Contractors who spray crops, carry tools to hillside sites and pull pilot lines across valleys need a heavy-lift electric multirotor drone. A pilot and a helper bring it in a van, take it through a narrow gate and have it flying within minutes, without tools. They work outdoors in showers, land on rough grass and change batteries by hand between flights. Their payload frames already exist, and their chargers take packs of up to 22.2 V.

If one motor stops, the drone must still come down under control. The pilot must be able to cut all the motors even when the flight computer hangs.

The maker is a small machine shop that will build 60 a year. It has €2,000 for tooling, and one fitter assembles each craft.

| Need | Target or limit |
|---|---|
| Payload | 15 kg, on four M5 screws at the corners of a 112 × 72 mm rectangle |
| Hover with full payload | 0.16 h |
| Power drawn in that hover | 4,900 W |
| Supply | 44.4 V nominal |
| Mass ready to fly, without payload | at most 20 kg |
| Width in flight, over the rotors | at most 1,700 mm |
| Stowed, rotors on | at most 600 mm wide, 2,000 mm long |
| Height, standing | at most 650 mm |
| Free height under the payload screws | at least 320 mm |
| Rain protection of the body | IP43 |
| Sideways knock at a rotor, ready to fly | 120 N |
| Cost of parts, with batteries | at most €9,000 |

# The design

**Lifting 15 kg on 4,900 W**

1. *Rotor size.* I plan for 17 kg of craft and 15 kg of payload, so the rotors lift 32 × 9.81 = 314 N. Four discs of 636 mm cover 1.27 m². The ideal power is 314^1.5 / √(2 × 1.225 × 1.27) = 3.15 kW, so 64% of the battery's power must reach the air. Discs of 508 mm would need 81%, which motor, controller and blade together will not give. I buy 25-inch folding carbon blades.

2. *Surviving a stopped motor.* Four large single rotors would hover well, but one failure takes away a whole corner. Eight rotors in a flat ring fit the width if each disc is under about 500 mm (3.41 × D = 1,700), but they need eight arms, hinges and locks, twice the machining. I put two rotors on each of four arms, one upright and one inverted, turning opposite ways. A pair gives 150 N at full thrust against 79 N in hover.

3. *Motors.* Each rotor sits directly on its motor, with no gears. The motor is rated at 1.4 N·m, with a peak of 2.5 N·m. At 4,700 rpm the peak is 2.5 × 492 = 1.23 kW, inside the kit's 1.5 kW. At 135 rpm per volt, 44.4 V gives 5,990 rpm unloaded. I buy windings and magnets and machine the base, bell and shaft. Two 698 bearings take thrust both ways, as half the motors hang upside down.

**Through the gate with the rotors on**

4. *Which way to fold.* The hinge is 427 mm above ground and the rotor axis 432 mm beyond it. Folded down, the motors would hit the ground; folded up, they would stand at 859 mm. So the arms swing sideways by 50° on upright pins, toward nose and tail. The craft is then 497 mm wide over its feet. Plug-in arms would put power connectors out in the wet.

5. *Hinge.* Full thrust makes 150 × 0.432 = 65 N·m at the pin. Two bronze bushes 24.7 mm apart share it as 2.6 kN each, or 49 MPa over 10 × 5.3 mm. The pin is hardened 420 stainless; fork and socket are 7075-T6.

6. *Lock.* A square collar slides over the fork's tips and two sprung buttons hold it, so the arm opens by hand. A 120 N knock makes 52 N·m about the pin.

7. *Arm.* A 25 mm square carbon tube with a 2 mm wall keeps the motors upright without a key. At the socket's mouth, bending is 150 × 347 = 52 N·m, about 44 MPa. At the other end a slit clamp with a cam lever grips it. Two M4 screws reach into the tube, so the motors stay on if the lever opens.

8. *Controllers.* They lie on the two 3 mm motor plates, 36 mm apart, behind slotted guards.

**A flat frame without mould tools**

9. *Plates.* A one-piece moulded body would use up the tooling money. Two routed 4 mm plates with the arm roots bolted between them need none. They are carbon sheet with plies at 0, 90 and ±45°, as the arms load them along the diagonals. Phenolic laminate is cheaper, but a deck of it should reach its limit for a lasting load at about 113 N on one arm. Hover asks 79 N and full thrust 150 N, and a broken deck could drop craft and load on someone. Carbon is at least three times as strong at the same 4 mm, so its limit is 3 × 113 = 339 N or more. The arm's moment at the root screws, 150 × 0.493 = 74 N·m over a 77 mm gap, pulls the belly plate and squeezes the deck with about 0.96 kN.

10. *Covers.* Shell, lid, handle and battery cases are sintered PA12. The plastic lid also lets the satellite signal through.

11. *Rain.* A foam gasket seals the lid. The finger well under the handle drains through a pipe to the belly, and the payload threads are blind.

**Batteries, legs and a sure stop**

12. *Packs.* The chargers set 22.2 V a pack, so two 22 Ah packs run in series. On the lid they would cover the finger well or the satellite receiver: 131 mm lie free between these, and two packs lying side by side need at least 160 mm. They hang on the body's sides instead: lift a catch, slide the case up 67 mm.

13. *Legs.* Carbon legs, 22 mm across, splay by 21° to a 473 mm track. With the mass at arm height the craft stands across a slope of up to 29°; straight legs would allow 14°.

14. *Stopping.* The power board has a 30 A fuse and a MOSFET for each motor. The arming button and the control receiver each switch all eight off without the flight computer.

15. *Cables.* Each arm's loom runs inside the tube, past the pin and through a 19 mm channel in the root. A loop inside the body feeds it as the arm folds. The carbon plates conduct, so polyimide tape covers them under the power board and wherever cables lie, and wraps the edges of the deck's windows and tie slots. The board stands 5 mm clear on nylon spacers and has no copper round its screws, which touch the plate.

**Making**

- Routed, flat with through holes only: carbon plates, phenolic trays.
- Milled 7075-T6: roots, sockets, collars, clamps, leg sockets and hub yokes. Milled 6061-T6: battery rails.
- Turned: motor bases (then drilled), bells (then drilled and milled), shafts and pivot pins (then hardened and ground), lock pins, spacers, bushes, payload nuts, handle pillars.
- Sawn 6061-T6 and drilled in jigs: side posts and shell cleats.
- Laser-cut: motor plates, hub caps (then drilled), guards (then rolled), gasket, pads, grommets.
- Sintered PA12: covers, battery parts, end blocks, leg and crossbar tees.
- Coiled 304 stainless: lock and catch springs.
- Moulded EPDM: the feet, in one small mould.
- Etched and soldered: the power board.
- Bought: blades, tubes, bearings, levers, controllers, packs, avionics.

**Assembly and service**

1. Build motors, propellers, arms and batteries aside. Thread the looms while they lie loose.
2. Tape both carbon plates. Fit nuts, plugs, roots, posts, leg sockets and power board to the belly plate.
3. Fit corner panels; pass each loom's plugs through its root and pin the arm.
4. Screw down the deck; add flight controller, radios and compass.
5. Fit drain pipe, shell and rails, then legs, skids and feet.
6. Fit batteries, lid and handle; propellers last.

Four screws open the lid. With the shell off too, an arm comes off whole once its plugs, cable tie, loom grommet, clip and pin are out.

**Check against the brief**

- Payload: full thrust is 600 N against 314 N of weight; frame to be tested at full thrust. The four M5 threads lie at 112 × 72 mm, as asked.
- Hover time: 80% of 22 Ah at 110 A is 0.16 h, with no margin; to be tested. The wiring's 0.7 kg would raise this to 114 A and leave 0.154 h, a miss: the craft must get lighter or its packs larger.
- Power: 44.4 × 110 = 4,884 W; to be tested. With that wiring it would be about 5,070 W, over the limit, which calls for a lighter craft or larger blades.
- Supply: met, 2 × 22.2 V.
- Mass: met by estimate, 17.1 kg; wiring may add 0.7 kg, which makes 17.8 of 20 kg.
- Flight width: met, 1,518 of 1,700 mm.
- Stowed: met, 497 × 1,775 mm of 600 × 2,000, blades turned along the arms. Folding makes the craft narrower but longer.
- Height: met, 574 of 650 mm.
- Free height: met, 366 mm below the screw heads against 320 asked; the aerials at the nose hang lower.
- IP43: to be tested. It covers the body only; the motors are open and drain.
- Knock: not shown. The lock has to bear 52 N·m; the stresses in its collar and the fork's tips must be worked out, then tested.
- Landing with one motor stopped: to be tested with full payload. Its partner can give about 75 N for seconds, just short of the 79 N that loaded hover asks of a corner, but the load can shift. The flight computer isn't told which motor has stopped; it levels the craft on the other seven. Tilt and twist balance with shares of 1.2 for the partner, 0.8 and 0.4 on the opposite arm, and 1.2 and 0.8 on each of the other two, 6.4 in all, so the busiest rotors give 314 × 1.2 / 6.4 = 59 N. That takes 2.5 × 59 / 75 = 2.0 N·m, under the peak of 2.5 but over the rated 1.4, so the motors may overheat in a long descent. How long the windings bear it must be worked out; if that is too short, the motors need a higher rating.
- Landing on rough grass: the legs' strength at touchdown isn't worked out yet; it needs a sum and a drop test at 33 kg, wiring included.
- Motor cut-off: in flight by the control receiver, on the ground by the button too; to be tested.
- Set-up and battery change without tools: met for the craft itself, as arms, catches and aerials work by hand; the payload's M5 screws may need a key, and the time is to be tested. Thumb screws would avoid the key; the buyer has yet to say if the payload frames take them.
- Parts cost and tooling: not costed; quotes for both are needed before release. Sintered covers and four arms instead of eight serve them; carbon plates cost more.

Weak spots:

- A hard push on a folded arm against its stop loads the bushes more than flight does; the push they can take is still to be calculated.
- The lock springs are highly stressed at full stroke, which only assembly needs; unlocking takes 2.4 mm. Check that they don't set when fitted.

design.py (build123d, millimetres) builds the pieces and their assembly, and ends with product, the parts list, where each made piece names the folder of its shop programs. Its other words: bodies: what moves as one, the first standing still; joins: how the copies of a body hold; joints: a tree, each at 0 in the pose drawn; stops: copies that meet at the end of a range; springs: their two ends; order: each copy with the way it comes from, and how far; show: about six seconds of the product at work; carries: the load of its use; yearly: how many are made in a year; spec: the ratings, loads, sizes and flows of such a product; drives: what moves each axis; tools: tool points with their payload; balances: it walks, flies, swims or balances; harnesses: wires and cables with their ends, holds and runs, cut to length; tolerances: datums, sizes and fits that matter, by piece. Part 1 of 3:

FILE: design.py
"""Hercules 20 heavy-lift drone: four folding arms, each with a coaxial pair of direct-drive rotors."""

from functools import cache
from math import cos, radians, sin, sqrt, tan

from build123d import *


# Layout. The nose points to -y.
ROTOR_SPACING = 880
ROTOR_R = ROTOR_SPACING / sqrt(2)
ARM_Z = 427
ARMS = {"front left": 225, "front right": 315, "rear right": 45, "rear left": 135}
CORNERS = [(-1, -1), (1, -1), (1, 1), (-1, 1)]
HANDS = [1, -1, 1, -1]  # 1: the arm folds, and its upper rotor turns, anticlockwise from above
BLADE_HEADINGS = [-44, -46, 53, 51, -16, -8, 1, 1]

# Threads and screws
PITCH = {3: 0.5, 4: 0.7, 5: 0.8}
CLEAR = {3: 3.4, 4: 4.5, 5: 5.5}
TAP_DEPTH = {3: 8, 4: 10, 5: 10}
TAP_RUN_OUT = 1.5
BUTTON_HEAD = {3: (5.7, 1.65, 2), 4: (7.6, 2.2, 2.5), 5: (9.5, 2.75, 3)}  # ISO 7380: across, high, key
CAP_HEAD = {5: (8.5, 5, 4)}  # ISO 4762
SUNK_HEAD_D = 9  # ISO 10642 M4
TAPPING_D, TAPPING_L, TAPPING_PILOT = 2.9, 13, 2.3
LEAD_IN, CLAMP_PLAY, GLUE_PLAY = 0.4, 0.1, 0.02

# Frame plates
PLATE_T = 4
BELLY_Z = 368
FLOOR_Z = BELLY_Z + PLATE_T
DECK_Z = 449
DECK_TOP = DECK_Z + PLATE_T
DECK_INSET = 2.6
END_WINDOW, END_WINDOW_Y = (44, 20), 103
SIDE_WINDOW, SIDE_WINDOW_X = (30, 48), 62
TIE_X, TIE_Y, SIDE_TIE_X, TIE_SPAN, TIE_SLOT = 14, 76, 96, 13, (8, 4)
TIE_POINTS = [(sx * TIE_X, sy * TIE_Y) for sx, sy in CORNERS] + [(SIDE_TIE_X, 0), (-SIDE_TIE_X, 0)]
PAYLOAD_POINTS = [(x, y) for x in (-56, 56) for y in (-36, 36)]
PAYLOAD_NUT_D, PAYLOAD_FLANGE = 9, (16, 10)
BLISTER, BLISTER_END, BLISTER_R = (44, 60, 20), 184, 5  # carries the rangefinder behind payload and crossbar

# Shell and lid
WALL = 2
BODY_SIDE, BODY_CORNER, BODY_CREASE, BODY_NOSE = (126, 92), (94, 124), (69, 134), 144
SIDE_X = BODY_SIDE[0]
FACET_R = sum(BODY_SIDE) / sqrt(2)
SHELL_TOP, RIM_W, LEDGE_T = 526, 11, 3.5
SHELL_PLAY = 0.3
GASKET_T, GASKET_SQUEEZE = 5, 1.6
LID_Z, LID_H, LID_CROWN, LID_CROWN_SCALE = 518, 25, 10, 0.8
BROW_RISE, BROW_BACK = 14, 128
WELL_SIZE, WELL_Y, WELL_FLOOR = (100, 66), -94, -5  # finger room under the handle
DRAIN_AT, DRAIN_PIPE, SPOUT = (47, -94), (8, 6), (5.6, 3.2, 10)  # the well drains through the belly
SPINE_SIZE, SPINE_Y, SPINE_H = (110, 176), 18, 2
HORN_X = 102
HORN_ROWS = [(-60, 3, 3), (-20, 7, 10), (30, 9, 14), (70, 9, 18), (88, 8, 17), (100, 3, 4)]  # y, half width, height
HANDLE_Y, HANDLE_SPAN, HANDLE_TOP, HANDLE_SECTION = -102, 150, 572, (22, 16)
HANDLE_SWELL, HANDLE_SWELL_L, TAIL_PILLAR_Y = 2, 96, 114
HANDLE_BOLT_X, HANDLE_SEAT, HANDLE_FOOT_L, HANDLE_PAD_D, HANDLE_GRIP = 60, 546, 38, 18, 7
PILLAR_D, PILLAR_TOP, PILLAR_RING, PILLAR_GLAND = 12, 540.5, (6, 1.5), (9, 1.15)
PORT_Z, PORT_D, PORT_DEPTH, PANEL_SCREW_Z = 401, 12, 12, 380
CLEAT, CLEAT_PITCH, CLEAT_SCREW_Z = (30, 8, 12), 20, 379
CLEAT_Y = BODY_NOSE - WALL - 0.5 - CLEAT[1] / 2
POST, POST_Y = 12, 22
POST_X = SIDE_X - WALL - POST / 2

# Arm hinge: x runs along the arm from the pivot
PIVOT_R, PIVOT_Y, PIVOT_D, PIVOT_PRESS = 190, 5, 10, 0.025  # the pin is tight in the tongue, and turns in the fork's bushes
BEAM, BEAM_R = 28, 3
ROOT_BACK, ROOT_WEB, ROOT_FACE, ROOT_FOOT, ROOT_FILLET = -80, -64, -40, 15, 4.5
ROOT_BOLTS = [(x, y) for x in (-73, -61, -49) for y in (-6, 6)]
FORK_GAP, FORK_FLOOR, FORK_TIP = 20, -8, 40
CHANNEL_D, CHANNEL_Y, TONGUE_BORE, TONGUE_BORE_Y = 19, -3.5, 16, -4.5  # the loom's way; an XT60 passes the root
GROOVE_W, GROOVE_BACK, GROOVE_END, GROOVE_LAND, GROOVE_SAW_R = 14, -32, 16, 7, 25  # room for its bend
BUSH_D, BUSH_L, BUSH_FLANGE = 12, 4.3, (14, 1)
BUSH_BORE = PIVOT_D + 0.06
FORK_OVER = BEAM + 2 * BUSH_FLANGE[1]
TONGUE_H = BEAM - 2 * BUSH_L - 0.1
SOCKET_SHOULDER, SOCKET_END, SOCKET_DEPTH = 40.8, 85, 32
PIN_HEAD, PIN_GROOVE_D, PIN_TAIL, PIN_RELIEF = (14, 1.5), 7, 2.6, 0.5
CLIP_T, CLIP_GROOVE, CLIP_PLAY = 0.9, 0.95, 0.1  # DIN 6799
PIN_Z, PIN_GROOVE_Z = FORK_OVER / 2 + CLIP_PLAY, -FORK_OVER - 2 * CLIP_PLAY
COLLAR, COLLAR_L, COLLAR_X, COLLAR_PLAY, COLLAR_EDGE, COLLAR_TRAVEL = 34, 23, 29.3, 0.1, 2, 13
LOCK_X, LOCK_Y, LOCK_BORE, LOCK_FLOOR, LOCK_TRAVEL, LOCK_POCKET = 46.5, 7.5, 6, 1, 2.4, (4.3, 6.9)
LOCK_STEPS = [(5.9, 7.4), (4.9, 2), (3, 3.4)]  # guide, shoulder and button: across, long
KEYHOLE_D, KEYHOLE_W = 5, 3.2
LOCK_STROKE = (BEAM + COLLAR_PLAY) / 2 - LOCK_STEPS[0][1] - LOCK_FLOOR
LOCK_SPRING = {"wire": 0.5, "outer": 4.1, "active_coils": 9, "free_length": 16.4, "fitted_length": LOCK_STROKE + LOCK_POCKET[1]}
FOLD = 50  # neighbours then lie side by side

# Arm tube
TUBE, TUBE_WALL, TUBE_R, BOND = 25, 2, 4, 0.1
TUBE_X = SOCKET_END - SOCKET_DEPTH
GRIP_L, GRIP_SQUEEZE, LOOM_D, SEAL_BORE = 8, 0.6, 12.3, 13

# Motor mount: x runs along the arm from the rotor axis
MOUNT_H, MOUNT_R, MOUNT_T = 42, 38, 3
MOUNT_GAP = MOUNT_H - 2 * MOUNT_T
MOUNT_BACK, MOUNT_TIP = -64, 44
BACK_TAPER, TIP_TAPER = 15, 30
CLAMP_MOUTH, CLAMP_BLOCK, CLAMP_END, CLAMP_W, CLAMP_DEPTH = -106, -80, -44, 44, 38
CLAMP_BOLT, CLAMP_SCREW, CLAMP_LOCK, CLAMP_BORE = (-74, 17.5), (-51, 15), (-75.5, -6), 24
SLIT, SLIT_SAW_R, CLAMP_SLIT_END, CLAMP_RELIEF_Y = 1.2, 20, (-72, 31.5), -8
CLAMP_FLOOR = CLAMP_MOUTH + CLAMP_DEPTH
TUBE_L = ROTOR_R + CLAMP_FLOOR - PIVOT_R - TUBE_X
GRIP_XS = (TUBE_X + 2 * GRIP_L, TUBE_X + TUBE_L - GRIP_L / 2)  # from the pivot; a thumb sets them
GUARD_T, GUARD_TIP, GUARD_SCREW_X, GUARD_SCREW_Z = 1, 47, -59, 10
VENT, VENT_PITCH, VENT_Z, VENT_STEPS = (10, 3.2), 9, 9, range(-4, 4)
BLOCK_BACK, BLOCK_TIP, BLOCK_W, BLOCK_SCREW = 35, 52, 43, (39, 15)
ESC, ESC_X = (52, 27, 15), -15

# Motor
MOTOR_D, MOTOR_H = 75, 29
BASE_FLOOR, BASE_RIM, BASE_RIM_T = 6, 7.5, 2
TOWER_D, TOWER_H, TOWER_STEP_D, TOWER_BORE, CLIP_ROOM = 26, 18.5, 34, 17, 30
MOTOR_PCD, LEAD_R, LEAD_HOLE, LEAD_GROMMET, AIR_HOLE = 50, 25.5, 14.5, (15, 12), 12
BEARING_BORE, BEARING_D, BEARING_W, BEARING_LAND = 8, 19, 6, 11.5  # 698 with contact seals
BEARING_SEAT = BEARING_D + GLUE_PLAY  # for retaining compound, as warm aluminium lets go of a press fit
BEARING_ZS = (2.5, TOWER_H - BEARING_W)
SPACER = (11, 8.1, BEARING_ZS[1] - BEARING_ZS[0] - BEARING_W - 0.04)  # so much short, it takes up the bearings' play
STACK_BAND = 0.015  # plus or minus, on each end of the spacer and each bearing shoulder of the base: they set the preload
STATOR_D, STATOR_Z, STATOR_H, STATOR_SLOTS, END_TURN = 66, 9, 12, 24, 2.2
RING_Z, RING_H, RING_BORE, RING_SPIGOT, MAGNETS, AIR_GAP = 8, 14, 71, 73, 28, 0.4
BELL_Z, BELL_RIM, BELL_ROOF, BELL_ROOM, BELL_BOSS, BELL_NOSE_D, BELL_FLAT_D = 19, 25.5, 24, 68, (25, 20), 11, 28
RIM_GROOVE, BASE_GROOVES, BELL_GROOVES = (0.6, 0.3), (2.4, 4.8), (22.4, 23.9)
RING_SHRINK = 0.09  # at 80 K over ambient, 0.02 of it is left
BELL_VENTS, BELL_VENT_H, BELL_VENT_R, BELL_SAW_R = 10, 1.2, 33, 10  # they pump air through the winding, and drain an inverted bell
SHAFT_END, PILOT_D, PILOT_H, SHAFT_WASHER = 2.8, 10, 3, (12, 4.3, 1)  # ISO 7093

# Propeller: z runs from the bell's top
HUB_D, HUB_END_D, HUB_NECK, HUB_T, HUB_SCREW_Y = 26, 17, 7, 3, 8.5
BLADE_X, BLADE_BOLT_D, BLADE_ROOT_W, BLADE_ROOT_T, WASHER_T = 28, 5, 22, 6, 1
BLADE_SHOULDER, BLADE_BOLT_L, BLADE_FOLD = 13, 20, 90
HUB_GAP = BLADE_ROOT_T + 2 * WASHER_T
CAP_Z = HUB_NECK + HUB_T + HUB_GAP
BLADE_Z = CAP_Z - HUB_GAP / 2
BLADE_ROWS = [  # radius, leading edge, trailing edge, thickness, pitch angle, height
    (40, 10, -10, 5, 0, 0), (50, 11, -12, 5.4, 5, 0), (62, 13, -22, 5.4, 15, 0), (76, 15, -34, 5.2, 20, 0),
    (94, 17, -41, 5, 20, -1), (118, 17, -42, 4.6, 18, -1), (150, 16, -39, 4, 15, -2), (190, 14, -32, 3.4, 12, -2),
    (230, 11, -26, 2.8, 10, -2), (265, 8, -22, 2.2, 8, -2), (288, 6, -20, 2, 7, -2), (301, 4, -20, 2, 7, -3),
    (310, -1, -21, 2, 7, -7), (318, -11, -22, 1.6, 7, -13)]

# Landing gear
LEG_D, LEG_TOP_X, LEG_Y, SPLAY = 22, 104, 72, 21
SKID_D, SKID_L, SKID_Z = 12, 460, 23
SKID_X = LEG_TOP_X + (BELLY_Z - SKID_Z) * tan(radians(SPLAY))
LEG_SPAN = (BELLY_Z - SKID_Z) / cos(radians(SPLAY))
CROSSBAR_D, CROSSBAR_Y, GEAR_WALL = 24, 141, 1
LEG_SOCKET_D, LEG_SOCKET_L, LEG_SEAT = 25, 48, 15
LEG_SCREWS = (-2, 7)
EAR_REACH, EAR_W, EAR_H, EAR_SEAT_D, EAR_BOLT, LEG_SLIT_END = 20, 14, 9, 10, (-15.5, -24), (-30.5, -22)
LEG_RELIEF = (-4, 0, -19)
TEE_L, TEE_RING, TEE_PLUG_L, TEE_SCREW_Z, TEE_GRIP = 29, (17, 22), 26, 10.5, 11
FOOT, FOOT_L, FOOT_END, FOOT_EDGE = (24, 32), 24, 4, 5
FOOT_CELL_D, FOOT_CELL_Y = 7, -13.5  # a cored hollow softens the sole
LEVER_W, CAM_R, CAM_THROW, CAM_OVER, SADDLE_T = 9, 5, 0.5, 15, 2  # shut, the cam stands past its dead centre
CAM_Z = SADDLE_T + CAM_R + CAM_THROW * cos(radians(CAM_OVER))

# Battery cases, in the frame of the right one
CASE_X, CASE_OUT, CASE_Z, CASE_TOP, CASE_L = 134, 240, 367, 470, 180
CASE_LEAN, CASE_R_TOP, CASE_R_LOW, CASE_EDGE = 14, 42, 14, 6
BACK_T = 3
CASE_SCREWS = [(y, z) for y in (-84, 84) for z in (378, 459)] + [(y, 464.5) for y in (-32, 32)]
PACK, PACK_X, PACK_PAD, PACK_PAD_Z = (82, 160, 84), 138, (20, 150, 1.5), 430
RAIL_SCREW_ZS, PACK_LIFT = (394, 430), 67
RAIL_W, RAIL_Z, RAIL_TOP, RAIL_BASE, RAIL_T = 64, 387, LID_Z - 0.5, 3, 7.7
RAMP_W, RAMP_ANGLE, BACK_LEAD = 35, 30, 1.5  # a hanging pack's lower edge rides up this ramp on to the lug
RAMP_TOP = PACK_LIFT + (RAIL_T - RAIL_BASE) / tan(radians(RAMP_ANGLE))
LUG_LAND, LUG_TAPER, DOVETAIL, CLAW_Y, CLAW_W, CLAW_ROOF, CLAW_MOUTH = 0.6, (4, 10), 60, 33, 18, 6, (3, 6)
CATCH_X, CATCH_Z, CATCH_L, CATCH_W, CATCH_T, CATCH_HUB, CATCH_PIN_D, CATCH_SWING, TOWER_W = 132.5, 496, 25, 28, 3.4, 3, 2.5, 8, 40
BARB_Z, BARB, BARB_PLAY, BARB_RAKE, KEEPER, KEEPER_LAND = 475, 2.4, 1, 30, (32, 8), 0.5
CATCH_SEAT_D, CATCH_SEAT_X = 4.5, 132
CATCH_SPRING = {"wire": 0.4, "outer": 4, "active_coils": 5, "free_length": 9, "fitted_length": 7}
DOCK, DOCK_X, DOCK_POLE_Y, DOCK_BLADE, DOCK_SCREW = (40, 28, 14), 112, 7.5, (10, 2, 12), (118, 9)
DOCK_PIN, DOCK_PIN_PITCH = (1, 6), 2.54  # four data contacts

# Electronics
BOARD, BOARD_SPACER = (84, 236, 2), 5
BOARD_Z = FLOOR_Z + BOARD_SPACER
BOARD_TOP = BOARD_Z + BOARD[2]
BOARD_HOLES = [(x, y) for x in (-35, 35) for y in (-113, 16, 113)]
OUTLETS = [(sx * x, sy * 104) for sx, sy in CORNERS for x in (11, 31)]  # XT60, one for each motor
INLET, INLET_POINTS, LUG_T = (9, 9, 7), [(28, -DOCK_POLE_Y), (-28, -DOCK_POLE_Y)], 2.6
INLET_PINS, INLET_PIN, INLET_HOLE = (2.54, 2.54, 4, 4), 1.1, 1.75
VOLTS, HOVER_AMPS = 44.4, 110
DAMPER_D, DAMPER_H, TRAY_T = 10, 10, 2
DAMPER_POINTS = [(x, y) for x in (-31, 31) for y in (-31, 31)]
PILOT_TRAY, AUTOPILOT = (76, 76), (46, 76, 20)
AUTOPILOT_Z = DECK_TOP + DAMPER_H + TRAY_T
AUTOPILOT_SCREWS = [(x, y) for x in (-17, 17) for y in (-30, 30)]
MOTOR_PORT_X, PORT_H = 12, 12
SIDE_PORTS = {"payload": (-1, -20, 4), "left pack": (-1, -8, 4), "radio": (-1, 6, 6), "satellite": (-1, 21, 6),  # side, y, pins
              "right pack": (1, -23, 4), "power": (1, -12, 6), "backup": (1, 1, 6), "rangefinder": (1, 12, 4), "receiver": (1, 23, 4)}
TOP_TRAY, TOP_STANDOFF = (184, 76), 45
TOP_POINTS = [(x, y) for x in (-86, 86) for y in (-32, 32)]
TOP_Z = DECK_TOP + TOP_STANDOFF + TRAY_T
GNSS_D, GNSS_H, GNSS_Y, MAST_TRAY, MAST_H = 60, 16, 100, (86, 40), 70  # the compass stands clear of the battery cables and the radio
MAST_POINTS = [(x, y) for x in (-37, 37) for y in (-12, 12)]
MAST_FEET = [(x, GNSS_Y + y) for x, y in MAST_POINTS]
GNSS_Z = DECK_TOP + MAST_H + TRAY_T
RADIO, RADIO_X = (36, 54, 14), -58
RECEIVER, RECEIVER_X, RECEIVER_PORT_X = (24, 40, 12), 58, 5
RANGER, RANGER_AT, RANGER_LENS_D = (20, 36, 14), (38, 170), 14
UNIT_SCREW_Y, UNIT_THREAD, UNIT_PORT_H = 13, 4.6, 7
RANGER_PORT = (-RANGER[0] / 2, -10, UNIT_PORT_H + 2)
SMA_X, SMA_Y, SMA_D, SMA_L, SMA_TAIL = 5, -126, 6.35, 14, 10  # SMA, 1/4-36
GH_WIDTH = {2: 3.8, 4: 6.2, 6: 8.8}  # JST GH plugs

UP = (Align.CENTER, Align.CENTER, Align.MIN)
DOWN = (Align.CENTER, Align.CENTER, Align.MAX)
ALONG = (Align.MIN, Align.CENTER, Align.CENTER)
CUT = Mode.SUBTRACT
SIDES = (1, -1)


# Shared features

def facing(point, normal):
    """The place of a hole's mouth; the normal points out of the metal."""
    return Plane(origin=point, z_dir=normal).location


def drill(places, d, depth, lead_in=0):
    with Locations(*places):
        Cylinder(d / 2, depth, align=DOWN, mode=CUT)
        if lead_in:
            Cone(d / 2, d / 2 + lead_in, lead_in, align=DOWN, mode=CUT)


def tap(places, d):
    """Blind tapped holes."""
    drill(places, d, TAP_DEPTH[d])
    drill(places, d - PITCH[d], TAP_DEPTH[d] + TAP_RUN_OUT)


def polygon(points, plane=Plane.XY):
    with BuildSketch(plane) as sketch:
        with BuildLine():
            Polyline(*points, close=True)
        make_face()
    return sketch.sketch


def turned(profile):
    """Revolves a half section of (radius, z) about Z."""
    revolve(polygon(profile, Plane.XZ), Axis.Z)


def square(x, size, radius):
    """A rounded square across the arm."""
    with BuildSketch(Plane.YZ.offset(x)) as sketch:
        RectangleRounded(size, size, radius)
    return sketch.sketch


def square_pocket(x, way, size, radius, depth):
    """A pocket along the arm with a lead-in at its mouth."""
    extrude(square(x, size, radius), way * depth, mode=CUT)
    loft([square(x, size + 2 * LEAD_IN, radius + LEAD_IN), square(x + way * LEAD_IN, size, radius)], mode=CUT)


def body_outline(z, grow=0, size=1):
    """The body's plan: flat sides, bevelled corners, a bowed nose and tail."""
    with BuildSketch(Plane.XY.offset(z)) as sketch:
        with BuildLine():
            half = [(x * size, y * size) for x, y in (BODY_CREASE, BODY_CORNER, BODY_SIDE)]
            half += [(x, -y) for x, y in reversed(half)]
            for s in SIDES:
                Polyline(*[(s * x, y) for x, y in half])
                ThreePointArc((half[0][0], s * half[0][1]), (0, s * BODY_NOSE * size), (-half[0][0], s * half[0][1]))
        make_face()
        if grow:
            offset(amount=grow, kind=Kind.INTERSECTION)
    return sketch.sketch


def blister_outline(inset=0):
    with BuildSketch() as sketch, Locations((RANGER_AT[0], BLISTER_END - BLISTER[1] / 2)):
        RectangleRounded(BLISTER[0] - 2 * inset, BLISTER[1] - 2 * inset, BLISTER_R - inset)
    return sketch.sketch


def flank(x, taper):
    """Half width of the motor mount on a straight flank."""
    return (MOUNT_R - abs(x) * sin(radians(taper))) / cos(radians(taper))


def mount_side(tip, grow=0):
    """One side of the motor mount: back end, start, middle and end of the bow, tip end."""
    back, front = (Vector(s * sin(radians(a)), cos(radians(a))) for s, a in ((-1, BACK_TAPER), (1, TIP_TAPER)))
    r = MOUNT_R + grow
    return [Vector(MOUNT_BACK, flank(MOUNT_BACK, BACK_TAPER)) + back * grow, back * r, Vector(0, r), front * r, Vector(tip, flank(tip, TIP_TAPER)) + front * grow]


def between_sides(one, other):
    with BuildSketch() as sketch:
        with BuildLine():
            Polyline(one[1], one[0], other[0], other[1])
            Polyline(one[3], one[4], other[4], other[3])
            ThreePointArc(*one[1:4])
            ThreePointArc(*other[1:4])
        make_face()
    return sketch.sketch


def on_guard(s, z):
    """The place on the guard's inner face, s along it from the rotor axis."""
    bow = max(-radians(BACK_TAPER), min(radians(TIP_TAPER), s / MOUNT_R))
    normal, along = Vector(sin(bow), cos(bow)), Vector(cos(bow), -sin(bow))
    return Plane(normal * MOUNT_R + along * (s - bow * MOUNT_R) + Vector(0, 0, z), x_dir=(0, 0, 1), z_dir=normal)


def guard_run(x):
    """How far along the guard a point on a straight flank lies."""
    bow = radians(TIP_TAPER if x > 0 else -BACK_TAPER)
    return bow * MOUNT_R + (x - MOUNT_R * sin(bow)) / cos(bow)


def grooved(r, heights):
    """The fine rings round a motor's rim, as points of its half section."""
    w, depth = RIM_GROOVE
    return [p for z in heights for p in ((r, z), (r - depth, z), (r - depth, z + w), (r, z + w))]


def hub_outline(z):
    """The plan of yoke and cap: a round middle with tangents to two round ends."""
    lean = (HUB_D - HUB_END_D) / 2 / BLADE_X
    (x0, y0), (x1, y1) = [(x + d / 2 * lean, d / 2 * sqrt(1 - lean**2)) for x, d in ((0, HUB_D), (BLADE_X, HUB_END_D))]
    with BuildSketch(Plane.XY.offset(z)) as sketch:
        with BuildLine():
            for s in SIDES:
                ThreePointArc((-x0, s * y0), (0, s * HUB_D / 2), (x0, s * y0))
                ThreePointArc((s * x1, y1), (s * (BLADE_X + HUB_END_D / 2), 0), (s * x1, -y1))
                for t in SIDES:
                    Line((s * x0, t * y0), (s * x1, t * y1))
        make_face()
    return sketch.sketch


# Frame

ROOT_POINTS = [tuple((Rot(0, 0, a) * Pos(PIVOT_R + x, y)).position)[:2] for a in ARMS.values() for x, y in ROOT_BOLTS]
POST_POINTS = [(s * POST_X, t * POST_Y) for s in SIDES for t in SIDES]
LEG_POINTS = [(s * (LEG_TOP_X + x), t * LEG_Y) for s in SIDES for t in SIDES for x in LEG_SCREWS]
CLEAT_POINTS = [(t * CLEAT_PITCH / 2, s * CLEAT_Y) for s in SIDES for t in SIDES]
DOCK_POINTS = [(s * DOCK_SCREW[0], t * DOCK_SCREW[1]) for s in SIDES for t in SIDES]
RANGER_POINTS = [(RANGER_AT[0] + s * UNIT_SCREW_Y, RANGER_AT[1]) for s in SIDES]
HANDLE_POINTS, TAIL_POINTS = [[(s * HANDLE_BOLT_X, y) for s in SIDES] for y in (HANDLE_Y, TAIL_PILLAR_Y)]
PILLAR_POINTS = HANDLE_POINTS + TAIL_POINTS
SMA_POINTS = [(s * SMA_X, SMA_Y) for s in SIDES]
UNIT_SCREWS = [(0, s * UNIT_SCREW_Y) for s in SIDES]
UNIT_POINTS = [(x, y) for x in (RADIO_X, RECEIVER_X) for _, y in UNIT_SCREWS]
BELLY_HOLES = {CLEAR[3]: BOARD_HOLES + CLEAT_POINTS + DOCK_POINTS + RANGER_POINTS, CLEAR[4]: ROOT_POINTS + POST_POINTS, CLEAR[5]: LEG_POINTS,
               6.5: SMA_POINTS, PAYLOAD_NUT_D: PAYLOAD_POINTS, RANGER_LENS_D + 0.4: [RANGER_AT], DRAIN_PIPE[0] + BOND: [DRAIN_AT]}
DECK_HOLES = {CLEAR[3]: DAMPER_POINTS + TOP_POINTS + MAST_FEET, CLEAR[4]: ROOT_POINTS + POST_POINTS, CLEAR[5]: PILLAR_POINTS, DRAIN_PIPE[0] + SHELL_PLAY: [DRAIN_AT]}
PILOT_TRAY_HOLES = {CLEAR[3]: DAMPER_POINTS + AUTOPILOT_SCREWS}
TOP_TRAY_HOLES = {CLEAR[3]: TOP_POINTS + UNIT_POINTS}
MAST_TRAY_HOLES = {CLEAR[3]: MAST_POINTS + UNIT_SCREWS}


def pierce(holes):
    for d, points in holes.items():
        with Locations(*points):
            Hole(d / 2)


def make_belly_plate():
    with BuildPart() as plate:
        with BuildSketch() as plan:
            add([body_outline(0), blister_outline()])
            fillet(plan.vertices().filter_by_position(Axis.Y, BODY_CREASE[1] + 1, BODY_NOSE), BLISTER_R)
        extrude(amount=PLATE_T)
        pierce(BELLY_HOLES)
    return plate.part


def make_deck_plate():
    with BuildPart() as plate:
        extrude(body_outline(0, -DECK_INSET), PLATE_T)
        with BuildSketch():
            with GridLocations(0, 2 * END_WINDOW_Y, 1, 2):
                RectangleRounded(*END_WINDOW, 8)
            with GridLocations(2 * SIDE_WINDOW_X, 0, 2, 1):
                RectangleRounded(*SIDE_WINDOW, 8)
            with Locations(*TIE_POINTS), GridLocations(TIE_SPAN, 0, 2, 1):
                SlotOverall(*TIE_SLOT, rotation=90)
        extrude(amount=PLATE_T, mode=CUT)
        pierce(DECK_HOLES)
    return plate.part


def tray(size, holes):
    with BuildPart() as plate:
        with BuildSketch():
            RectangleRounded(*size, 6)
        extrude(amount=TRAY_T)
        pierce(holes)
    return plate.part


def make_autopilot_tray():
    return tray(PILOT_TRAY, PILOT_TRAY_HOLES)


def make_radio_tray():
    return tray(TOP_TRAY, TOP_TRAY_HOLES)


def make_compass_tray():
    return tray(MAST_TRAY, MAST_TRAY_HOLES)


def make_side_post():
    height = DECK_Z - FLOOR_Z
    with BuildPart() as post:
        Box(POST, POST, height, align=UP)
        tap([Pos(0, 0, height), Rot(180, 0, 0)], 4)
        drill([facing((POST / 2, 0, z - FLOOR_Z), (1, 0, 0)) for z in RAIL_SCREW_ZS], 4, POST)
    return post.part


def make_shell_cleat():
    with BuildPart() as cleat:
        Box(*CLEAT, align=UP)
        pierce({3: [(s * CLEAT_PITCH / 2, 0) for s in SIDES]})
        drill([facing((0, CLEAT[1] / 2, CLEAT_SCREW_Z - FLOOR_Z), (0, 1, 0))], 3, CLEAT[1])
    return cleat.part


def make_handle_pillar():
    height = PILLAR_TOP - DECK_TOP
    with BuildPart() as pillar:
        Cylinder(PILLAR_D / 2, height, align=UP)
        tap([Pos(0, 0, height), Rot(180, 0, 0)], 5)
        drill([Pos(0, 0, height)], *PILLAR_GLAND)  # an O-ring seals the lid's screw hole
    return pillar.part


def payload_nut_profile():
    r, (flange_d, flange_h) = PAYLOAD_NUT_D / 2 - 0.05, PAYLOAD_FLANGE
    return [(r - LEAD_IN, -PLATE_T), (r, LEAD_IN - PLATE_T), (r, 0), (flange_d / 2, 0), (flange_d / 2, flange_h)]


def make_payload_nut():
    with BuildPart() as nut:
        turned([(0, -PLATE_T), *payload_nut_profile(), (0, PAYLOAD_FLANGE[1])])
        tap([facing((0, 0, -PLATE_T), (0, 0, -1))], 5)  # blind, so that the bay stays shut
    return nut.part


# Covers

def make_shell():
    height, slot = SHELL_TOP - FLOOR_Z, BEAM + 2 * SHELL_PLAY
    with BuildPart() as shell:
        extrude(body_outline(0), height)
        extrude(blister_outline(), BLISTER[2])
        extrude(blister_outline(WALL), BLISTER[2] - WALL, mode=CUT)
        extrude(body_outline(0, -WALL), height - WALL, mode=CUT)
        extrude(body_outline(0, -RIM_W), height, mode=CUT)
        with PolarLocations(FACET_R, 4, 45):  # the shell drops over the arm roots
            Box(4 * WALL, slot, ARM_Z - FLOOR_Z + slot / 2, align=UP, mode=CUT)
        with PolarLocations(SIDE_X, 2):
            Box(4 * WALL, DOCK[1] + 2 * SHELL_PLAY, DOCK[2] + SHELL_PLAY, align=UP, mode=CUT)
        with PolarLocations(CLEAT_Y + CLEAT[1] / 2, 2, 90):  # pads for the cleats
            Box(WALL, CLEAT[2], CLEAT[2], align=(Align.MIN, Align.CENTER, Align.MIN))
        drill([facing((0, s * BODY_NOSE, CLEAT_SCREW_Z - FLOOR_Z), (0, s, 0)) for s in SIDES], CLEAR[3], 2 * WALL)
        drill([facing((s * SIDE_X, t * POST_Y, z - FLOOR_Z), (s, 0, 0)) for s in SIDES for t in SIDES for z in RAIL_SCREW_ZS], CLEAR[4], WALL)
    return shell.part


def make_corner_panel():
    """Closes the shell under an arm; x runs outward from the root's foot."""
    face = FACET_R - PIVOT_R - ROOT_FACE
    with BuildPart() as panel:
        Box(face, BEAM, ROOT_FOOT, align=(Align.MIN, Align.CENTER, Align.MIN))
        with Locations((face, 0, 0)):
            Box(WALL, BEAM, ARM_Z - FLOOR_Z - BEAM / 2 - SHELL_PLAY, align=(Align.MAX, Align.CENTER, Align.MIN))
        drill([facing((face, 0, PORT_Z - FLOOR_Z), (1, 0, 0))], PORT_D + SHELL_PLAY, face)
        drill([facing((face, 0, PANEL_SCREW_Z - FLOOR_Z), (1, 0, 0))], CLEAR[4], face)
    return panel.part


def make_handle():
    with BuildPart() as handle:
        with BuildLine(Plane.XZ) as bow:
            ThreePointArc((-HANDLE_SPAN / 2, -1), (0, HANDLE_TOP - HANDLE_SEAT - HANDLE_SECTION[1] / 2), (HANDLE_SPAN / 2, -1))
        with BuildSketch(Plane(bow.line @ 0, x_dir=(0, 1, 0), z_dir=bow.line % 0)):
            RectangleRounded(*HANDLE_SECTION, 6)
        sweep(path=bow.line)
        grip = bow.edge().trim(*[(1 - s * HANDLE_SWELL_L / bow.edge().length) / 2 for s in SIDES])
        with BuildSketch(Plane(grip @ 0, x_dir=(0, 1, 0), z_dir=grip % 0)):
            RectangleRounded(*[size + 2 * HANDLE_SWELL for size in HANDLE_SECTION], 6 + HANDLE_SWELL)
        sweep(path=grip)
        split(bisect_by=Plane.XY)
        with GridLocations(2 * HANDLE_BOLT_X, 0, 2, 1):
            Cylinder(HANDLE_PAD_D / 2, HANDLE_GRIP, align=UP)
            Hole(CLEAR[5] / 2)
            with Locations((0, 0, HANDLE_GRIP)):
                Cylinder(BUTTON_HEAD[5][0] / 2 + 0.5, HANDLE_SECTION[1], align=UP, mode=CUT)
    return handle.part


def finger_well(grow):
    with BuildSketch(Plane.XY.offset(WELL_FLOOR - grow)) as sketch, Locations((0, WELL_Y)):
        RectangleRounded(WELL_SIZE[0] + 2 * grow, WELL_SIZE[1] + 2 * grow, 16 + grow)
    return sketch.sketch


def lid_seats(z, grow):
    with BuildSketch(Plane.XY.offset(z)) as sketch:
        with Locations(*HANDLE_POINTS):
            RectangleRounded(HANDLE_FOOT_L + 2 * grow, HANDLE_SECTION[0] + 2 * grow, 2 + grow)
        with Locations(*TAIL_POINTS):  # sunk screws draw the tail down on the gasket
            Circle(BUTTON_HEAD[5][0] / 2 + 0.5 + grow)
    return sketch.sketch


def make_lid():
    out, ledge = SHELL_PLAY + WALL, SHELL_TOP + GASKET_T - GASKET_SQUEEZE - LID_Z
    crown = LID_H + LID_CROWN
    with BuildPart() as brow:
        with BuildSketch(Plane.XZ.offset(BROW_BACK)):
            with BuildLine():
                bow = ThreePointArc((-BODY_CREASE[0] + 1, LID_H - 1), (0, LID_H + BROW_RISE), (BODY_CREASE[0] - 1, LID_H - 1))
                Line(bow @ 0, bow @ 1)
            make_face()
        extrude(amount=BODY_NOSE)
        extrude(body_outline(0, out), 2 * crown, mode=Mode.INTERSECT)
    with BuildPart() as room:
        extrude(body_outline(0, SHELL_PLAY), ledge)
        extrude(body_outline(ledge, -RIM_W), LEDGE_T)
        extrude(body_outline(ledge + LEDGE_T, SHELL_PLAY), LID_H - ledge - LEDGE_T - WALL + 0.5)
        loft([body_outline(LID_H - WALL + 0.5, SHELL_PLAY), body_outline(crown - WALL, SHELL_PLAY, LID_CROWN_SCALE)], ruled=True)
        extrude(finger_well(WALL), 2 * crown, mode=CUT)
        extrude(lid_seats(PILLAR_TOP - LID_Z, WALL), crown, mode=CUT)
    with BuildPart() as lid:
        extrude(body_outline(0, out), LID_H)
        loft([body_outline(LID_H, out), body_outline(crown, out, LID_CROWN_SCALE)], ruled=True)
        add(brow.part)
        with BuildSketch(Plane.XY.offset(crown)), Locations((0, SPINE_Y)):
            RectangleRounded(*SPINE_SIZE, 14)
        extrude(amount=SPINE_H, taper=45)
        for s in SIDES:  # the raised corners
            for y, half, high in HORN_ROWS:
                with BuildSketch(Plane.XZ.offset(-y)), Locations((s * HORN_X, LID_H + WALL)):
                    Ellipse(high + 0.5, half, rotation=-90)
            loft()
        add(room.part, mode=CUT)
        extrude(finger_well(WALL), LID_H)
        extrude(finger_well(0), 2 * crown, mode=CUT)
        with Locations((*DRAIN_AT, WELL_FLOOR - WALL)):
            Cone(SPOUT[0] / 2 - LEAD_IN, SPOUT[0] / 2, SPOUT[2], align=DOWN)
        drill([(*DRAIN_AT, WELL_FLOOR)], SPOUT[1], WALL + SPOUT[2])
        extrude(lid_seats(HANDLE_SEAT - LID_Z, SHELL_PLAY), crown, mode=CUT)
        pierce({CLEAR[5]: PILLAR_POINTS})
    return lid.part


def make_lid_gasket():
    with BuildPart() as gasket:
        extrude(body_outline(0, -0.5), GASKET_T)
        extrude(body_outline(0, 0.5 - RIM_W), GASKET_T, mode=CUT)
    return gasket.part


# Arm hinge

def arm_root(hand):
    low, high, half = FLOOR_Z - ARM_Z, DECK_Z - ARM_Z, BEAM / 2
    inside = [(ROOT_WEB, low + ROOT_FOOT), (ROOT_WEB, -half)]
    with BuildPart() as root:
        with BuildSketch(Plane.XZ) as side:
            with BuildLine():
                neck = Polyline((ROOT_FACE - 2, half + ROOT_FILLET), (ROOT_FACE - 2, high), (ROOT_BACK, high), (ROOT_BACK, low), (ROOT_FACE, low),
                                (ROOT_FACE, low + ROOT_FOOT), *inside, (FORK_TIP, -half), (FORK_TIP, half), (ROOT_FACE - 2 + ROOT_FILLET, half))
                RadiusArc(neck @ 1, neck @ 0, ROOT_FILLET)
            make_face()
            fillet(side.vertices().filter_by_position(Axis.X, ROOT_WEB - 1, ROOT_WEB + 1), ROOT_FILLET)
        extrude(amount=half, both=True)
        fillet([e for f in root.faces().filter_by(Axis.Y) for e in f.edges()], BEAM_R)
        with Locations((FORK_FLOOR, 0, 0)):
            Box(2 * BEAM, 2 * BEAM, FORK_GAP, align=ALONG, mode=CUT)
        drill([facing((x, hand * CHANNEL_Y, 0), (s, 0, 0)) for x, s in ((ROOT_BACK, -1), (FORK_FLOOR, 1))], CHANNEL_D, FORK_FLOOR - ROOT_BACK, LEAD_IN)
        with BuildSketch(Plane.XZ.offset(hand * half)):
            SlotOverall(-2 * GROOVE_BACK, GROOVE_W)
        extrude(amount=GROOVE_W / 2, both=True, mode=CUT)
        drill([facing((0, hand * PIVOT_Y, s * half), (0, 0, s)) for s in SIDES], BUSH_D, half, LEAD_IN)
        tap([facing((x, y, z), (0, 0, z)) for x, y in ROOT_BOLTS for z in (low, high)], 4)
        tap([facing((ROOT_FACE, 0, PANEL_SCREW_Z - ARM_Z), (1, 0, 0))], 4)
    return root.part


def make_arm_root_a():
    return arm_root(1)


def make_arm_root_b():
    return arm_root(-1)


def make_arm_socket():
    with BuildPart() as socket:
        with Locations((FORK_FLOOR, 0, 0)):
            Box(SOCKET_SHOULDER - FORK_FLOOR, BEAM, TONGUE_H, align=ALONG)
        stop = Plane(Pos(0, PIVOT_Y) * Rot(0, 0, -FOLD) * Plane.YZ.offset(FORK_FLOOR).location)  # the fork's floor, as the folded arm meets it
        split(bisect_by=stop)
        fillet(socket.edges().filter_by(Axis.Z).group_by(Axis.X)[0].sort_by(Axis.Y)[-1], 1 - FORK_FLOOR)
        with BuildSketch() as groove:  # the loom bends over its round floor as the arm folds
            knee, reach = Vector(-GROOVE_LAND * tan(radians(FOLD / 2)), PIVOT_Y - GROOVE_LAND), Vector(-BEAM, 0).rotate(Axis.Z, -FOLD)
            Polygon((GROOVE_END, knee.Y), knee, knee + reach, (-BEAM, -BEAM), (GROOVE_END, -BEAM), align=None)
            fillet(groove.vertices().sort_by_distance(knee)[0], GROOVE_LAND)
            with Locations((GROOVE_END, knee.Y - GROOVE_SAW_R)):
                Circle(GROOVE_SAW_R)
        extrude(amount=GROOVE_W / 2, both=True, mode=CUT)
        extrude(square(SOCKET_SHOULDER, BEAM, BEAM_R), SOCKET_END - SOCKET_SHOULDER)
        square_pocket(SOCKET_END, -1, TUBE + 2 * BOND, TUBE_R + BOND, SOCKET_DEPTH)
        drill([facing((TUBE_X, TONGUE_BORE_Y, 0), (1, 0, 0))], TONGUE_BORE, TUBE_X - GROOVE_END)
        with Locations(facing((GROOVE_END, TONGUE_BORE_Y, 0), (1, 0, 0))):  # the drill's point leads the wires into the groove
            Cone(0, TONGUE_BORE / 2, TONGUE_BORE / 2 / tan(radians(70)), align=DOWN, mode=CUT)
        drill([facing((0, PIVOT_Y, s * TONGUE_H / 2), (0, 0, s)) for s in SIDES], PIVOT_D, TONGUE_H, LEAD_IN)
        drill([facing((LOCK_X, LOCK_Y, s * BEAM / 2), (0, 0, s)) for s in SIDES], LOCK_BORE, BEAM / 2 - LOCK_FLOOR, LEAD_IN)
    return socket.part


def hinge_bush_profile():
    r, (flange_d, flange_t) = BUSH_D / 2 + 0.015, BUSH_FLANGE
    return [(r - 0.3, -BUSH_L), (r, 0.6 - BUSH_L), (r, 0), (flange_d / 2, 0), (flange_d / 2, flange_t)]


def make_hinge_bush():
    with BuildPart() as bush:
        turned([(0, -BUSH_L), *hinge_bush_profile(), (0, BUSH_FLANGE[1])])
        Hole(BUSH_BORE / 2)
    return bush.part


def pivot_pin_profile():
    r, end, (head_d, head_h) = (PIVOT_D + PIVOT_PRESS) / 2, PIN_GROOVE_Z - PIN_TAIL, PIN_HEAD
    return [(r - LEAD_IN, end), (r, end + LEAD_IN), (r, 0), (head_d / 2, 0), (head_d / 2, head_h)]


def clip_groove(z, d):
    """The groove for a DIN 6799 clip, below z."""
    revolve(polygon([(d / 2, z), (d, z), (d, z - CLIP_GROOVE), (d / 2, z - CLIP_GROOVE)], Plane.XZ), Axis.Z, mode=CUT)


def make_pivot_pin():
    with BuildPart() as pin:
        turned([(0, PIN_GROOVE_Z - PIN_TAIL), *pivot_pin_profile(), (0, PIN_HEAD[1])])
        clip_groove(PIN_GROOVE_Z, PIN_GROOVE_D)
        with Locations((0, 0, -PIN_RELIEF)):  # a round undercut, for the quench and the grinding wheel
            Torus(PIVOT_D / 2 + PIN_RELIEF / 2, PIN_RELIEF, mode=CUT)
    return pin.part


def make_lock_collar():
    """Locks the open arm by sliding over the fork's tips, and the folded one by standing against the fork's flank."""
    with BuildPart() as collar:
        extrude(square(0, COLLAR, BEAM_R + (COLLAR - BEAM) / 2), COLLAR_L)
        fillet([e for f in collar.faces().filter_by(Axis.X) for e in f.edges()], COLLAR_EDGE)
        for x, way in ((0, 1), (COLLAR_L, -1)):
            square_pocket(x, way, BEAM + COLLAR_PLAY, BEAM_R + COLLAR_PLAY / 2, COLLAR_L)
        with BuildSketch():
            with Locations((LOCK_X - COLLAR_X, LOCK_Y)):
                Circle(KEYHOLE_D / 2)
            with Locations((LOCK_X - COLLAR_X - COLLAR_TRAVEL / 2, LOCK_Y)):
                SlotCenterToCenter(COLLAR_TRAVEL, KEYHOLE_W)
        extrude(amount=COLLAR, both=True, mode=CUT)
    return collar.part


def lock_pin_profile():
    (guide, a), (shoulder, b), (button, c) = [(d / 2, length) for d, length in LOCK_STEPS]
    return [(guide, -a), (guide, 0), (shoulder, 0), (shoulder, b - 0.3), (shoulder - 0.3, b), (button, b), (button, b + c - LEAD_IN), (button - LEAD_IN, b + c)]


def make_lock_pin():
    profile = lock_pin_profile()
    with BuildPart() as pin:
        turned([(0, profile[0][1]), *profile, (0, profile[-1][1])])
        drill([facing((0, 0, profile[0][1]), (0, 0, -1))], *LOCK_POCKET)
    return pin.part


def ring(outer, bore, length):
    with BuildPart() as tube:
        Cylinder(outer / 2, length, align=UP)
        Hole(bore / 2)
    return tube.part


def coil(spring):
    return ring(spring["outer"], spring["outer"] - 2 * spring["wire"], spring["fitted_length"])


def make_lock_spring():
    return coil(LOCK_SPRING)


def make_arm_tube():
    with BuildPart() as tube:
        extrude(square(0, TUBE, TUBE_R), TUBE_L)
        extrude(square(0, TUBE - 2 * TUBE_WALL, TUBE_R - TUBE_WALL), TUBE_L, mode=CUT)
        pierce({CLEAR[4]: [(TUBE_L + CLAMP_LOCK[0] - CLAMP_FLOOR, CLAMP_LOCK[1])]})
    return tube.part


def make_tube_grommet():
    """Grips the loom in each mouth of the tube."""
    with BuildPart() as grommet:
        with BuildSketch():
            side = TUBE - 2 * TUBE_WALL + GRIP_SQUEEZE
            RectangleRounded(side, side, TUBE_R)
        extrude(amount=GRIP_L)
        Hole(LOOM_D / 2)
    return grommet.part


# Motor mount

GUARD_SCREWS = [Rot(turn, 0, 0) * on_guard(guard_run(GUARD_SCREW_X), s * GUARD_SCREW_Z).location for turn in (0, 180) for s in SIDES]
MOTOR_POINTS = [(s * MOTOR_PCD / sqrt(8), t * MOTOR_PCD / sqrt(8)) for s in SIDES for t in SIDES]
CLAMP_POINTS = [(CLAMP_SCREW[0], s * CLAMP_SCREW[1]) for s in SIDES]
BLOCK_POINTS = [(BLOCK_SCREW[0], s * BLOCK_SCREW[1]) for s in SIDES]
MOTOR_OPENINGS = {LEAD_HOLE: [(LEAD_R, 0)], AIR_HOLE: [(0, s * LEAD_R) for s in SIDES]}


def make_mount_clamp():
    knee = -(MOUNT_R - CLAMP_W / 2 * cos(radians(BACK_TAPER))) / sin(radians(BACK_TAPER))
    side = [(CLAMP_BLOCK, CLAMP_W / 2), (knee, CLAMP_W / 2), (CLAMP_END, flank(CLAMP_END, BACK_TAPER))]
    with BuildPart() as clamp:
        extrude(polygon(side + [(x, -y) for x, y in reversed(side)]), MOUNT_GAP / 2, both=True)
        extrude(square(CLAMP_MOUTH, BEAM, BEAM_R), CLAMP_BLOCK - CLAMP_MOUTH)
        square_pocket(CLAMP_MOUTH, 1, TUBE + CLAMP_PLAY, TUBE_R + CLAMP_PLAY / 2, CLAMP_DEPTH)
        drill([facing((CLAMP_END, 0, 0), (1, 0, 0))], CLAMP_BORE, CLAMP_END - CLAMP_BLOCK, LEAD_IN)
        with BuildSketch(), Locations((CLAMP_SLIT_END[0] - CLAMP_DEPTH / 2, CLAMP_SLIT_END[1])):
            SlotCenterToCenter(CLAMP_DEPTH, 2 * SLIT_SAW_R)
        extrude(amount=SLIT / 2, both=True, mode=CUT)
        with Locations((CLAMP_FLOOR, CLAMP_RELIEF_Y, 0)):  # a cross cut frees the jaws from the pocket's floor
            Box(SLIT, CLAMP_W, MOUNT_H, align=(Align.MIN, Align.MIN, Align.CENTER), mode=CUT)
        pierce({CLEAR[4]: [CLAMP_BOLT], 4: [CLAMP_LOCK]})  # two screws reach through the tube's wall, so that a slack clamp keeps its motors
        tap([facing((x, y, s * MOUNT_GAP / 2), (0, 0, s)) for x, y in CLAMP_POINTS for s in SIDES], 4)
        tap(GUARD_SCREWS, 3)
    return clamp.part


def make_loom_grommet():
    """Shuts the root's channel round the sliding loom; it is slit to go over it."""
    with BuildPart() as grommet:
        add(ring(CHANNEL_D + GRIP_SQUEEZE, SEAL_BORE, GRIP_L))
        Box(CHANNEL_D, GRIP_SQUEEZE, 2 * GRIP_L, align=ALONG, mode=CUT)
    return grommet.part


def make_motor_plate():
    side = mount_side(MOUNT_TIP)
    with BuildPart() as plate:
        extrude(between_sides(side, [Vector(p.X, -p.Y) for p in side]), MOUNT_T, dir=(0, 0, 1))
        pierce({CLEAR[4]: MOTOR_POINTS + CLAMP_POINTS, CLEAR[3]: BLOCK_POINTS, BUTTON_HEAD[4][0] + 2: [(0, 0)], **MOTOR_OPENINGS})
    return plate.part


def make_guard():
    with BuildPart() as guard:
        extrude(between_sides(mount_side(GUARD_TIP), mount_side(GUARD_TIP, GUARD_T)), MOUNT_H / 2, both=True)
        with BuildSketch(*[on_guard(k * VENT_PITCH, s * VENT_Z) for k in VENT_STEPS for s in SIDES]):
            SlotOverall(*VENT)
        extrude(amount=2 * GUARD_T, both=True, mode=CUT)
        with Locations(*GUARD_SCREWS[:2]):
            Cylinder(CLEAR[3] / 2, 4 * GUARD_T, mode=CUT)
    return guard.part


def make_end_block():
    side = [(x, flank(x, TIP_TAPER) - 0.2) for x in (BLOCK_BACK, MOUNT_TIP + 1)]
    with BuildPart() as block:
        with Locations((MOUNT_TIP + 0.2, 0, 0)):
            Box(BLOCK_TIP - MOUNT_TIP, BLOCK_W, MOUNT_H, align=ALONG)
        fillet(block.faces().sort_by(Axis.X)[-1].edges(), 3)
        extrude(polygon(side + [(x, -y) for x, y in reversed(side)]), MOUNT_GAP / 2, both=True)
        for turn in (0, 180):  # the guards' tips tuck in here
            with Locations(Rot(turn, 0, 0) * on_guard(guard_run(GUARD_TIP) - 4.5, 0).offset(GUARD_T / 2).location):
                Box(2 * MOUNT_H, 10, GUARD_T + 0.4, mode=CUT)
        drill([facing((x, y, s * MOUNT_GAP / 2), (0, 0, s)) for x, y in BLOCK_POINTS for s in SIDES], TAPPING_PILOT, TAPPING_L)
    return block.part

# Motor

def make_motor_base():
    r, seat, tower = MOTOR_D / 2, BEARING_SEAT / 2, TOWER_D / 2 - GLUE_PLAY
    mouth, low, high = BEARING_ZS[0], BEARING_ZS[0] + BEARING_W, BEARING_ZS[1]
    with BuildPart() as base:
        turned([(CLIP_ROOM / 2, mouth), (CLIP_ROOM / 2, 0), (r, 0), *grooved(r, BASE_GROOVES), (r, BASE_RIM), (r - BASE_RIM_T, BASE_RIM), (r - BASE_RIM_T, BASE_FLOOR),
                (TOWER_STEP_D / 2, BASE_FLOOR), (TOWER_STEP_D / 2, STATOR_Z), (tower, STATOR_Z), (tower, TOWER_H - LEAD_IN), (tower - LEAD_IN, TOWER_H),
                (seat + LEAD_IN, TOWER_H), (seat, TOWER_H - LEAD_IN), (seat, high), (TOWER_BORE / 2, high), (TOWER_BORE / 2, low), (seat, low),
                (seat, mouth + LEAD_IN), (seat + LEAD_IN, mouth)])
        pierce({4: MOTOR_POINTS, **MOTOR_OPENINGS})
    return base.part


def make_motor_bell():
    r, bore, skirt, (boss_d, boss_z) = MOTOR_D / 2, BEARING_BORE / 2, (RING_SPIGOT - RING_SHRINK) / 2, BELL_BOSS
    with BuildPart() as bell:
        turned([(bore, TOWER_H), (BELL_NOSE_D / 2, TOWER_H), (BELL_NOSE_D / 2, boss_z), (boss_d / 2, boss_z), (boss_d / 2, BELL_ROOF),
                (BELL_ROOM / 2, BELL_ROOF), (BELL_ROOM / 2, RING_Z + RING_H), (skirt, RING_Z + RING_H), (skirt, BELL_Z), (r, BELL_Z),
                *grooved(r, BELL_GROOVES), (r, BELL_RIM), (BELL_FLAT_D / 2, MOTOR_H), (bore + LEAD_IN, MOTOR_H), (bore, MOTOR_H - LEAD_IN)])
        pierce({4: [(0, s * HUB_SCREW_Y) for s in SIDES]})
        with Locations((0, 0, BELL_ROOF)), PolarLocations(BELL_VENT_R + BELL_SAW_R, BELL_VENTS):
            Cylinder(BELL_SAW_R, BELL_VENT_H, align=DOWN, mode=CUT)
    return bell.part


def motor_shaft_profile():
    """It slides into the bearings, whose inner rings its end screw clamps, and is 0.03 tight in the bell; the head is the propeller's pilot."""
    journal, seat, pilot, top = BEARING_BORE / 2 - 0.005, BEARING_BORE / 2 + 0.015, PILOT_D / 2 - 0.02, MOTOR_H + PILOT_H
    return [(journal - LEAD_IN, SHAFT_END), (journal, SHAFT_END + LEAD_IN), (journal, TOWER_H), (seat, TOWER_H + 1), (seat, MOTOR_H),
            (pilot, MOTOR_H), (pilot, top - LEAD_IN), (pilot - LEAD_IN, top)]


def make_motor_shaft():
    with BuildPart() as shaft:
        turned([(0, SHAFT_END), *motor_shaft_profile(), (0, MOTOR_H + PILOT_H)])
        tap([facing((0, 0, SHAFT_END), (0, 0, -1))], 4)
    return shaft.part


def make_bearing_spacer():
    return ring(*SPACER)


def make_stator():
    with BuildPart() as stator:
        with BuildSketch():
            Circle(STATOR_D / 2)
            Circle(STATOR_D / 2 - 1.2, mode=CUT)
            with PolarLocations(STATOR_D / 2, STATOR_SLOTS, 180 / STATOR_SLOTS):
                Rectangle(4, 1.8, mode=CUT)
            with PolarLocations(LEAD_R, STATOR_SLOTS):
                Rectangle(14, 2.6)
            Circle(LEAD_R - 6)
            Circle(TOWER_D / 2, mode=CUT)
        extrude(amount=STATOR_H)
        with Locations((0, 0, STATOR_H / 2)), PolarLocations(LEAD_R + 0.5, STATOR_SLOTS):  # coils
            Box(10, 5, STATOR_H + 2 * END_TURN)
    return stator.part


def make_magnet_ring():
    bore, step = RING_BORE / 2, BELL_Z - RING_Z
    with BuildPart() as rotor:
        turned([(bore, 0), (MOTOR_D / 2, 0), (MOTOR_D / 2, step), (RING_SPIGOT / 2, step), (RING_SPIGOT / 2, RING_H - LEAD_IN), (RING_SPIGOT / 2 - LEAD_IN, RING_H), (bore, RING_H)])
        with Locations((0, 0, RING_H / 2)), PolarLocations(STATOR_D / 2 + AIR_GAP, MAGNETS):
            Box(bore - STATOR_D / 2 - AIR_GAP + 0.1, 6, STATOR_H, align=ALONG)
    return rotor.part


# Propeller

HUB_HOLES = {CLEAR[4]: [(0, s * HUB_SCREW_Y) for s in SIDES], BLADE_BOLT_D: [(s * BLADE_X, 0) for s in SIDES]}


def make_hub_yoke():
    with BuildPart() as yoke:
        extrude(hub_outline(HUB_NECK), HUB_T + HUB_GAP)
        with Locations((0, 0, BLADE_Z)), PolarLocations(BLADE_X - BLADE_ROOT_W / 2, 2):  # a folded blade stops on these steps
            Box(BLADE_X, HUB_D, HUB_GAP, align=ALONG, mode=CUT)
        Cylinder(HUB_D / 2 - 0.5, HUB_NECK, align=UP)
        drill([Rot(180, 0, 0)], PILOT_D, PILOT_H + 0.5, LEAD_IN)
        pierce(HUB_HOLES)
    return yoke.part


def make_hub_cap():
    with BuildPart() as cap:
        extrude(hub_outline(0), HUB_T)
        pierce(HUB_HOLES)
    return cap.part


def aerofoil(hand, radius, lead, trail, thick, pitch, height):
    def point(u, side):
        z = side * (1.3 * thick * sqrt(u) * (1 - u) + 0.3 * u) + pitch / 150 * (lead - trail) * u * (1 - u)
        p = Vector(lead + u * (trail - lead), z).rotate(Axis.Z, pitch)
        return hand * p.X, p.Y + height

    stations = (1, 0.75, 0.5, 0.3, 0.14, 0.04)
    with BuildSketch(Plane.YZ.offset(radius - BLADE_X)) as sketch:
        with BuildLine():
            skin = Spline(*[point(u, 1) for u in stations], point(0, 0), *[point(u, -1) for u in reversed(stations)])
            Line(skin @ 1, skin @ 0)
        make_face()
    return sketch.sketch


def blade(hand):
    with BuildPart() as wing:
        loft([aerofoil(hand, *row) for row in BLADE_ROWS])
        with BuildSketch():
            Circle(BLADE_ROOT_W / 2 - 0.5)
            Rectangle(16, BLADE_ROOT_W, align=(Align.MIN, Align.CENTER))
        extrude(amount=BLADE_ROOT_T / 2, both=True)
        Cylinder(BLADE_BOLT_D / 2 + 0.03, BLADE_ROOT_T, mode=CUT)
    return wing.part


def make_blade_ccw():
    return blade(1)


def make_blade_cw():
    return blade(-1)


# Landing gear

LEG_TOP = Plane(Rot(0, SPLAY, 0))  # the belly, as the leg's socket sees it
LEG_L = LEG_SPAN - LEG_SEAT - TEE_L
CROSSBAR_L = 2 * (SKID_X - TEE_L)


def make_leg_socket():
    with BuildPart() as socket:
        Cylinder(LEG_SOCKET_D / 2, 2 * LEG_SOCKET_L)
        split(bisect_by=LEG_TOP, keep=Keep.BOTTOM)
        with BuildSketch(Plane.XY.offset(EAR_BOLT[1])) as ears:
            Circle(LEG_SOCKET_D / 2)
            Rectangle(EAR_REACH, EAR_W, align=(Align.MAX, Align.CENTER))
            fillet(ears.vertices().group_by(Axis.X)[1], 4.2)
        extrude(amount=EAR_H / 2, both=True)
        drill([facing((EAR_BOLT[0], s * LEG_SOCKET_D / 2, EAR_BOLT[1]), (0, s, 0)) for s in SIDES], EAR_SEAT_D, (LEG_SOCKET_D - EAR_W) / 2)
        drill([facing((0, 0, -LEG_SOCKET_L), (0, 0, -1))], LEG_D + CLAMP_PLAY, LEG_SOCKET_L - LEG_SEAT, LEAD_IN)
        with BuildSketch(Plane.XZ), Locations((LEG_SLIT_END[0], LEG_SLIT_END[1] - LEG_SOCKET_L / 2)):
            SlotCenterToCenter(LEG_SOCKET_L, 2 * SLIT_SAW_R, rotation=90)
        extrude(amount=SLIT / 2, both=True, mode=CUT)
        with Locations(LEG_RELIEF):  # a cross cut frees the jaws from the head
            Box(EAR_REACH, 2 * LEG_SOCKET_D, SLIT, align=(Align.MAX, Align.CENTER, Align.MIN), mode=CUT)
        drill([facing((EAR_BOLT[0], EAR_W / 2, EAR_BOLT[1]), (0, 1, 0))], CLEAR[4], EAR_W)
        tap([LEG_TOP.location * Pos(x, 0) for x in LEG_SCREWS], 5)
    return socket.part


def tee(tube_d, collar_d):
    """A slit ring that pinches the skid (along Y), with a plug that is bonded into a tube (along Z)."""
    plug = tube_d / 2 - GEAR_WALL - 2 * BOND
    with BuildPart() as joint:
        turned([(0, 0), (TEE_RING[0] / 2 - 0.5, 0), (collar_d / 2, TEE_L / 2), (collar_d / 2, TEE_L), (plug, TEE_L), (plug, TEE_L + TEE_PLUG_L - 1),
                (plug - 1, TEE_L + TEE_PLUG_L), (plug - 4, TEE_L + TEE_PLUG_L), (plug - 4, TEE_L + 4), (0, TEE_L + 4)])
        Cylinder(TEE_RING[0] / 2, TEE_RING[1], rotation=(90, 0, 0))
        Cylinder((SKID_D + CLAMP_PLAY) / 2, 2 * TEE_RING[1], rotation=(90, 0, 0), mode=CUT)
        Box(SLIT, 2 * collar_d, TEE_L - 7, align=UP, mode=CUT)
        with Locations(facing((0, 0, TEE_SCREW_Z), (1, 0, 0))):
            Cylinder(CLEAR[3] / 2, collar_d, mode=CUT)
        with BuildSketch(Plane.YZ.offset(TEE_GRIP / 2)), Locations((0, TEE_SCREW_Z)):
            Circle(BUTTON_HEAD[3][0] / 2 + 0.3)
        extrude(amount=collar_d, mode=CUT)
        with BuildSketch(Plane.YZ.offset(-TEE_GRIP / 2)), Locations((0, TEE_SCREW_Z)):
            RegularPolygon(5.8 / 2, 6, major_radius=False)  # trap for an ISO 10511 M3 locknut
        extrude(amount=-collar_d, mode=CUT)
    return joint.part


def make_leg_tee():
    return tee(LEG_D, LEG_SOCKET_D)


def make_crossbar_tee():
    return tee(CROSSBAR_D, CROSSBAR_D + 2)
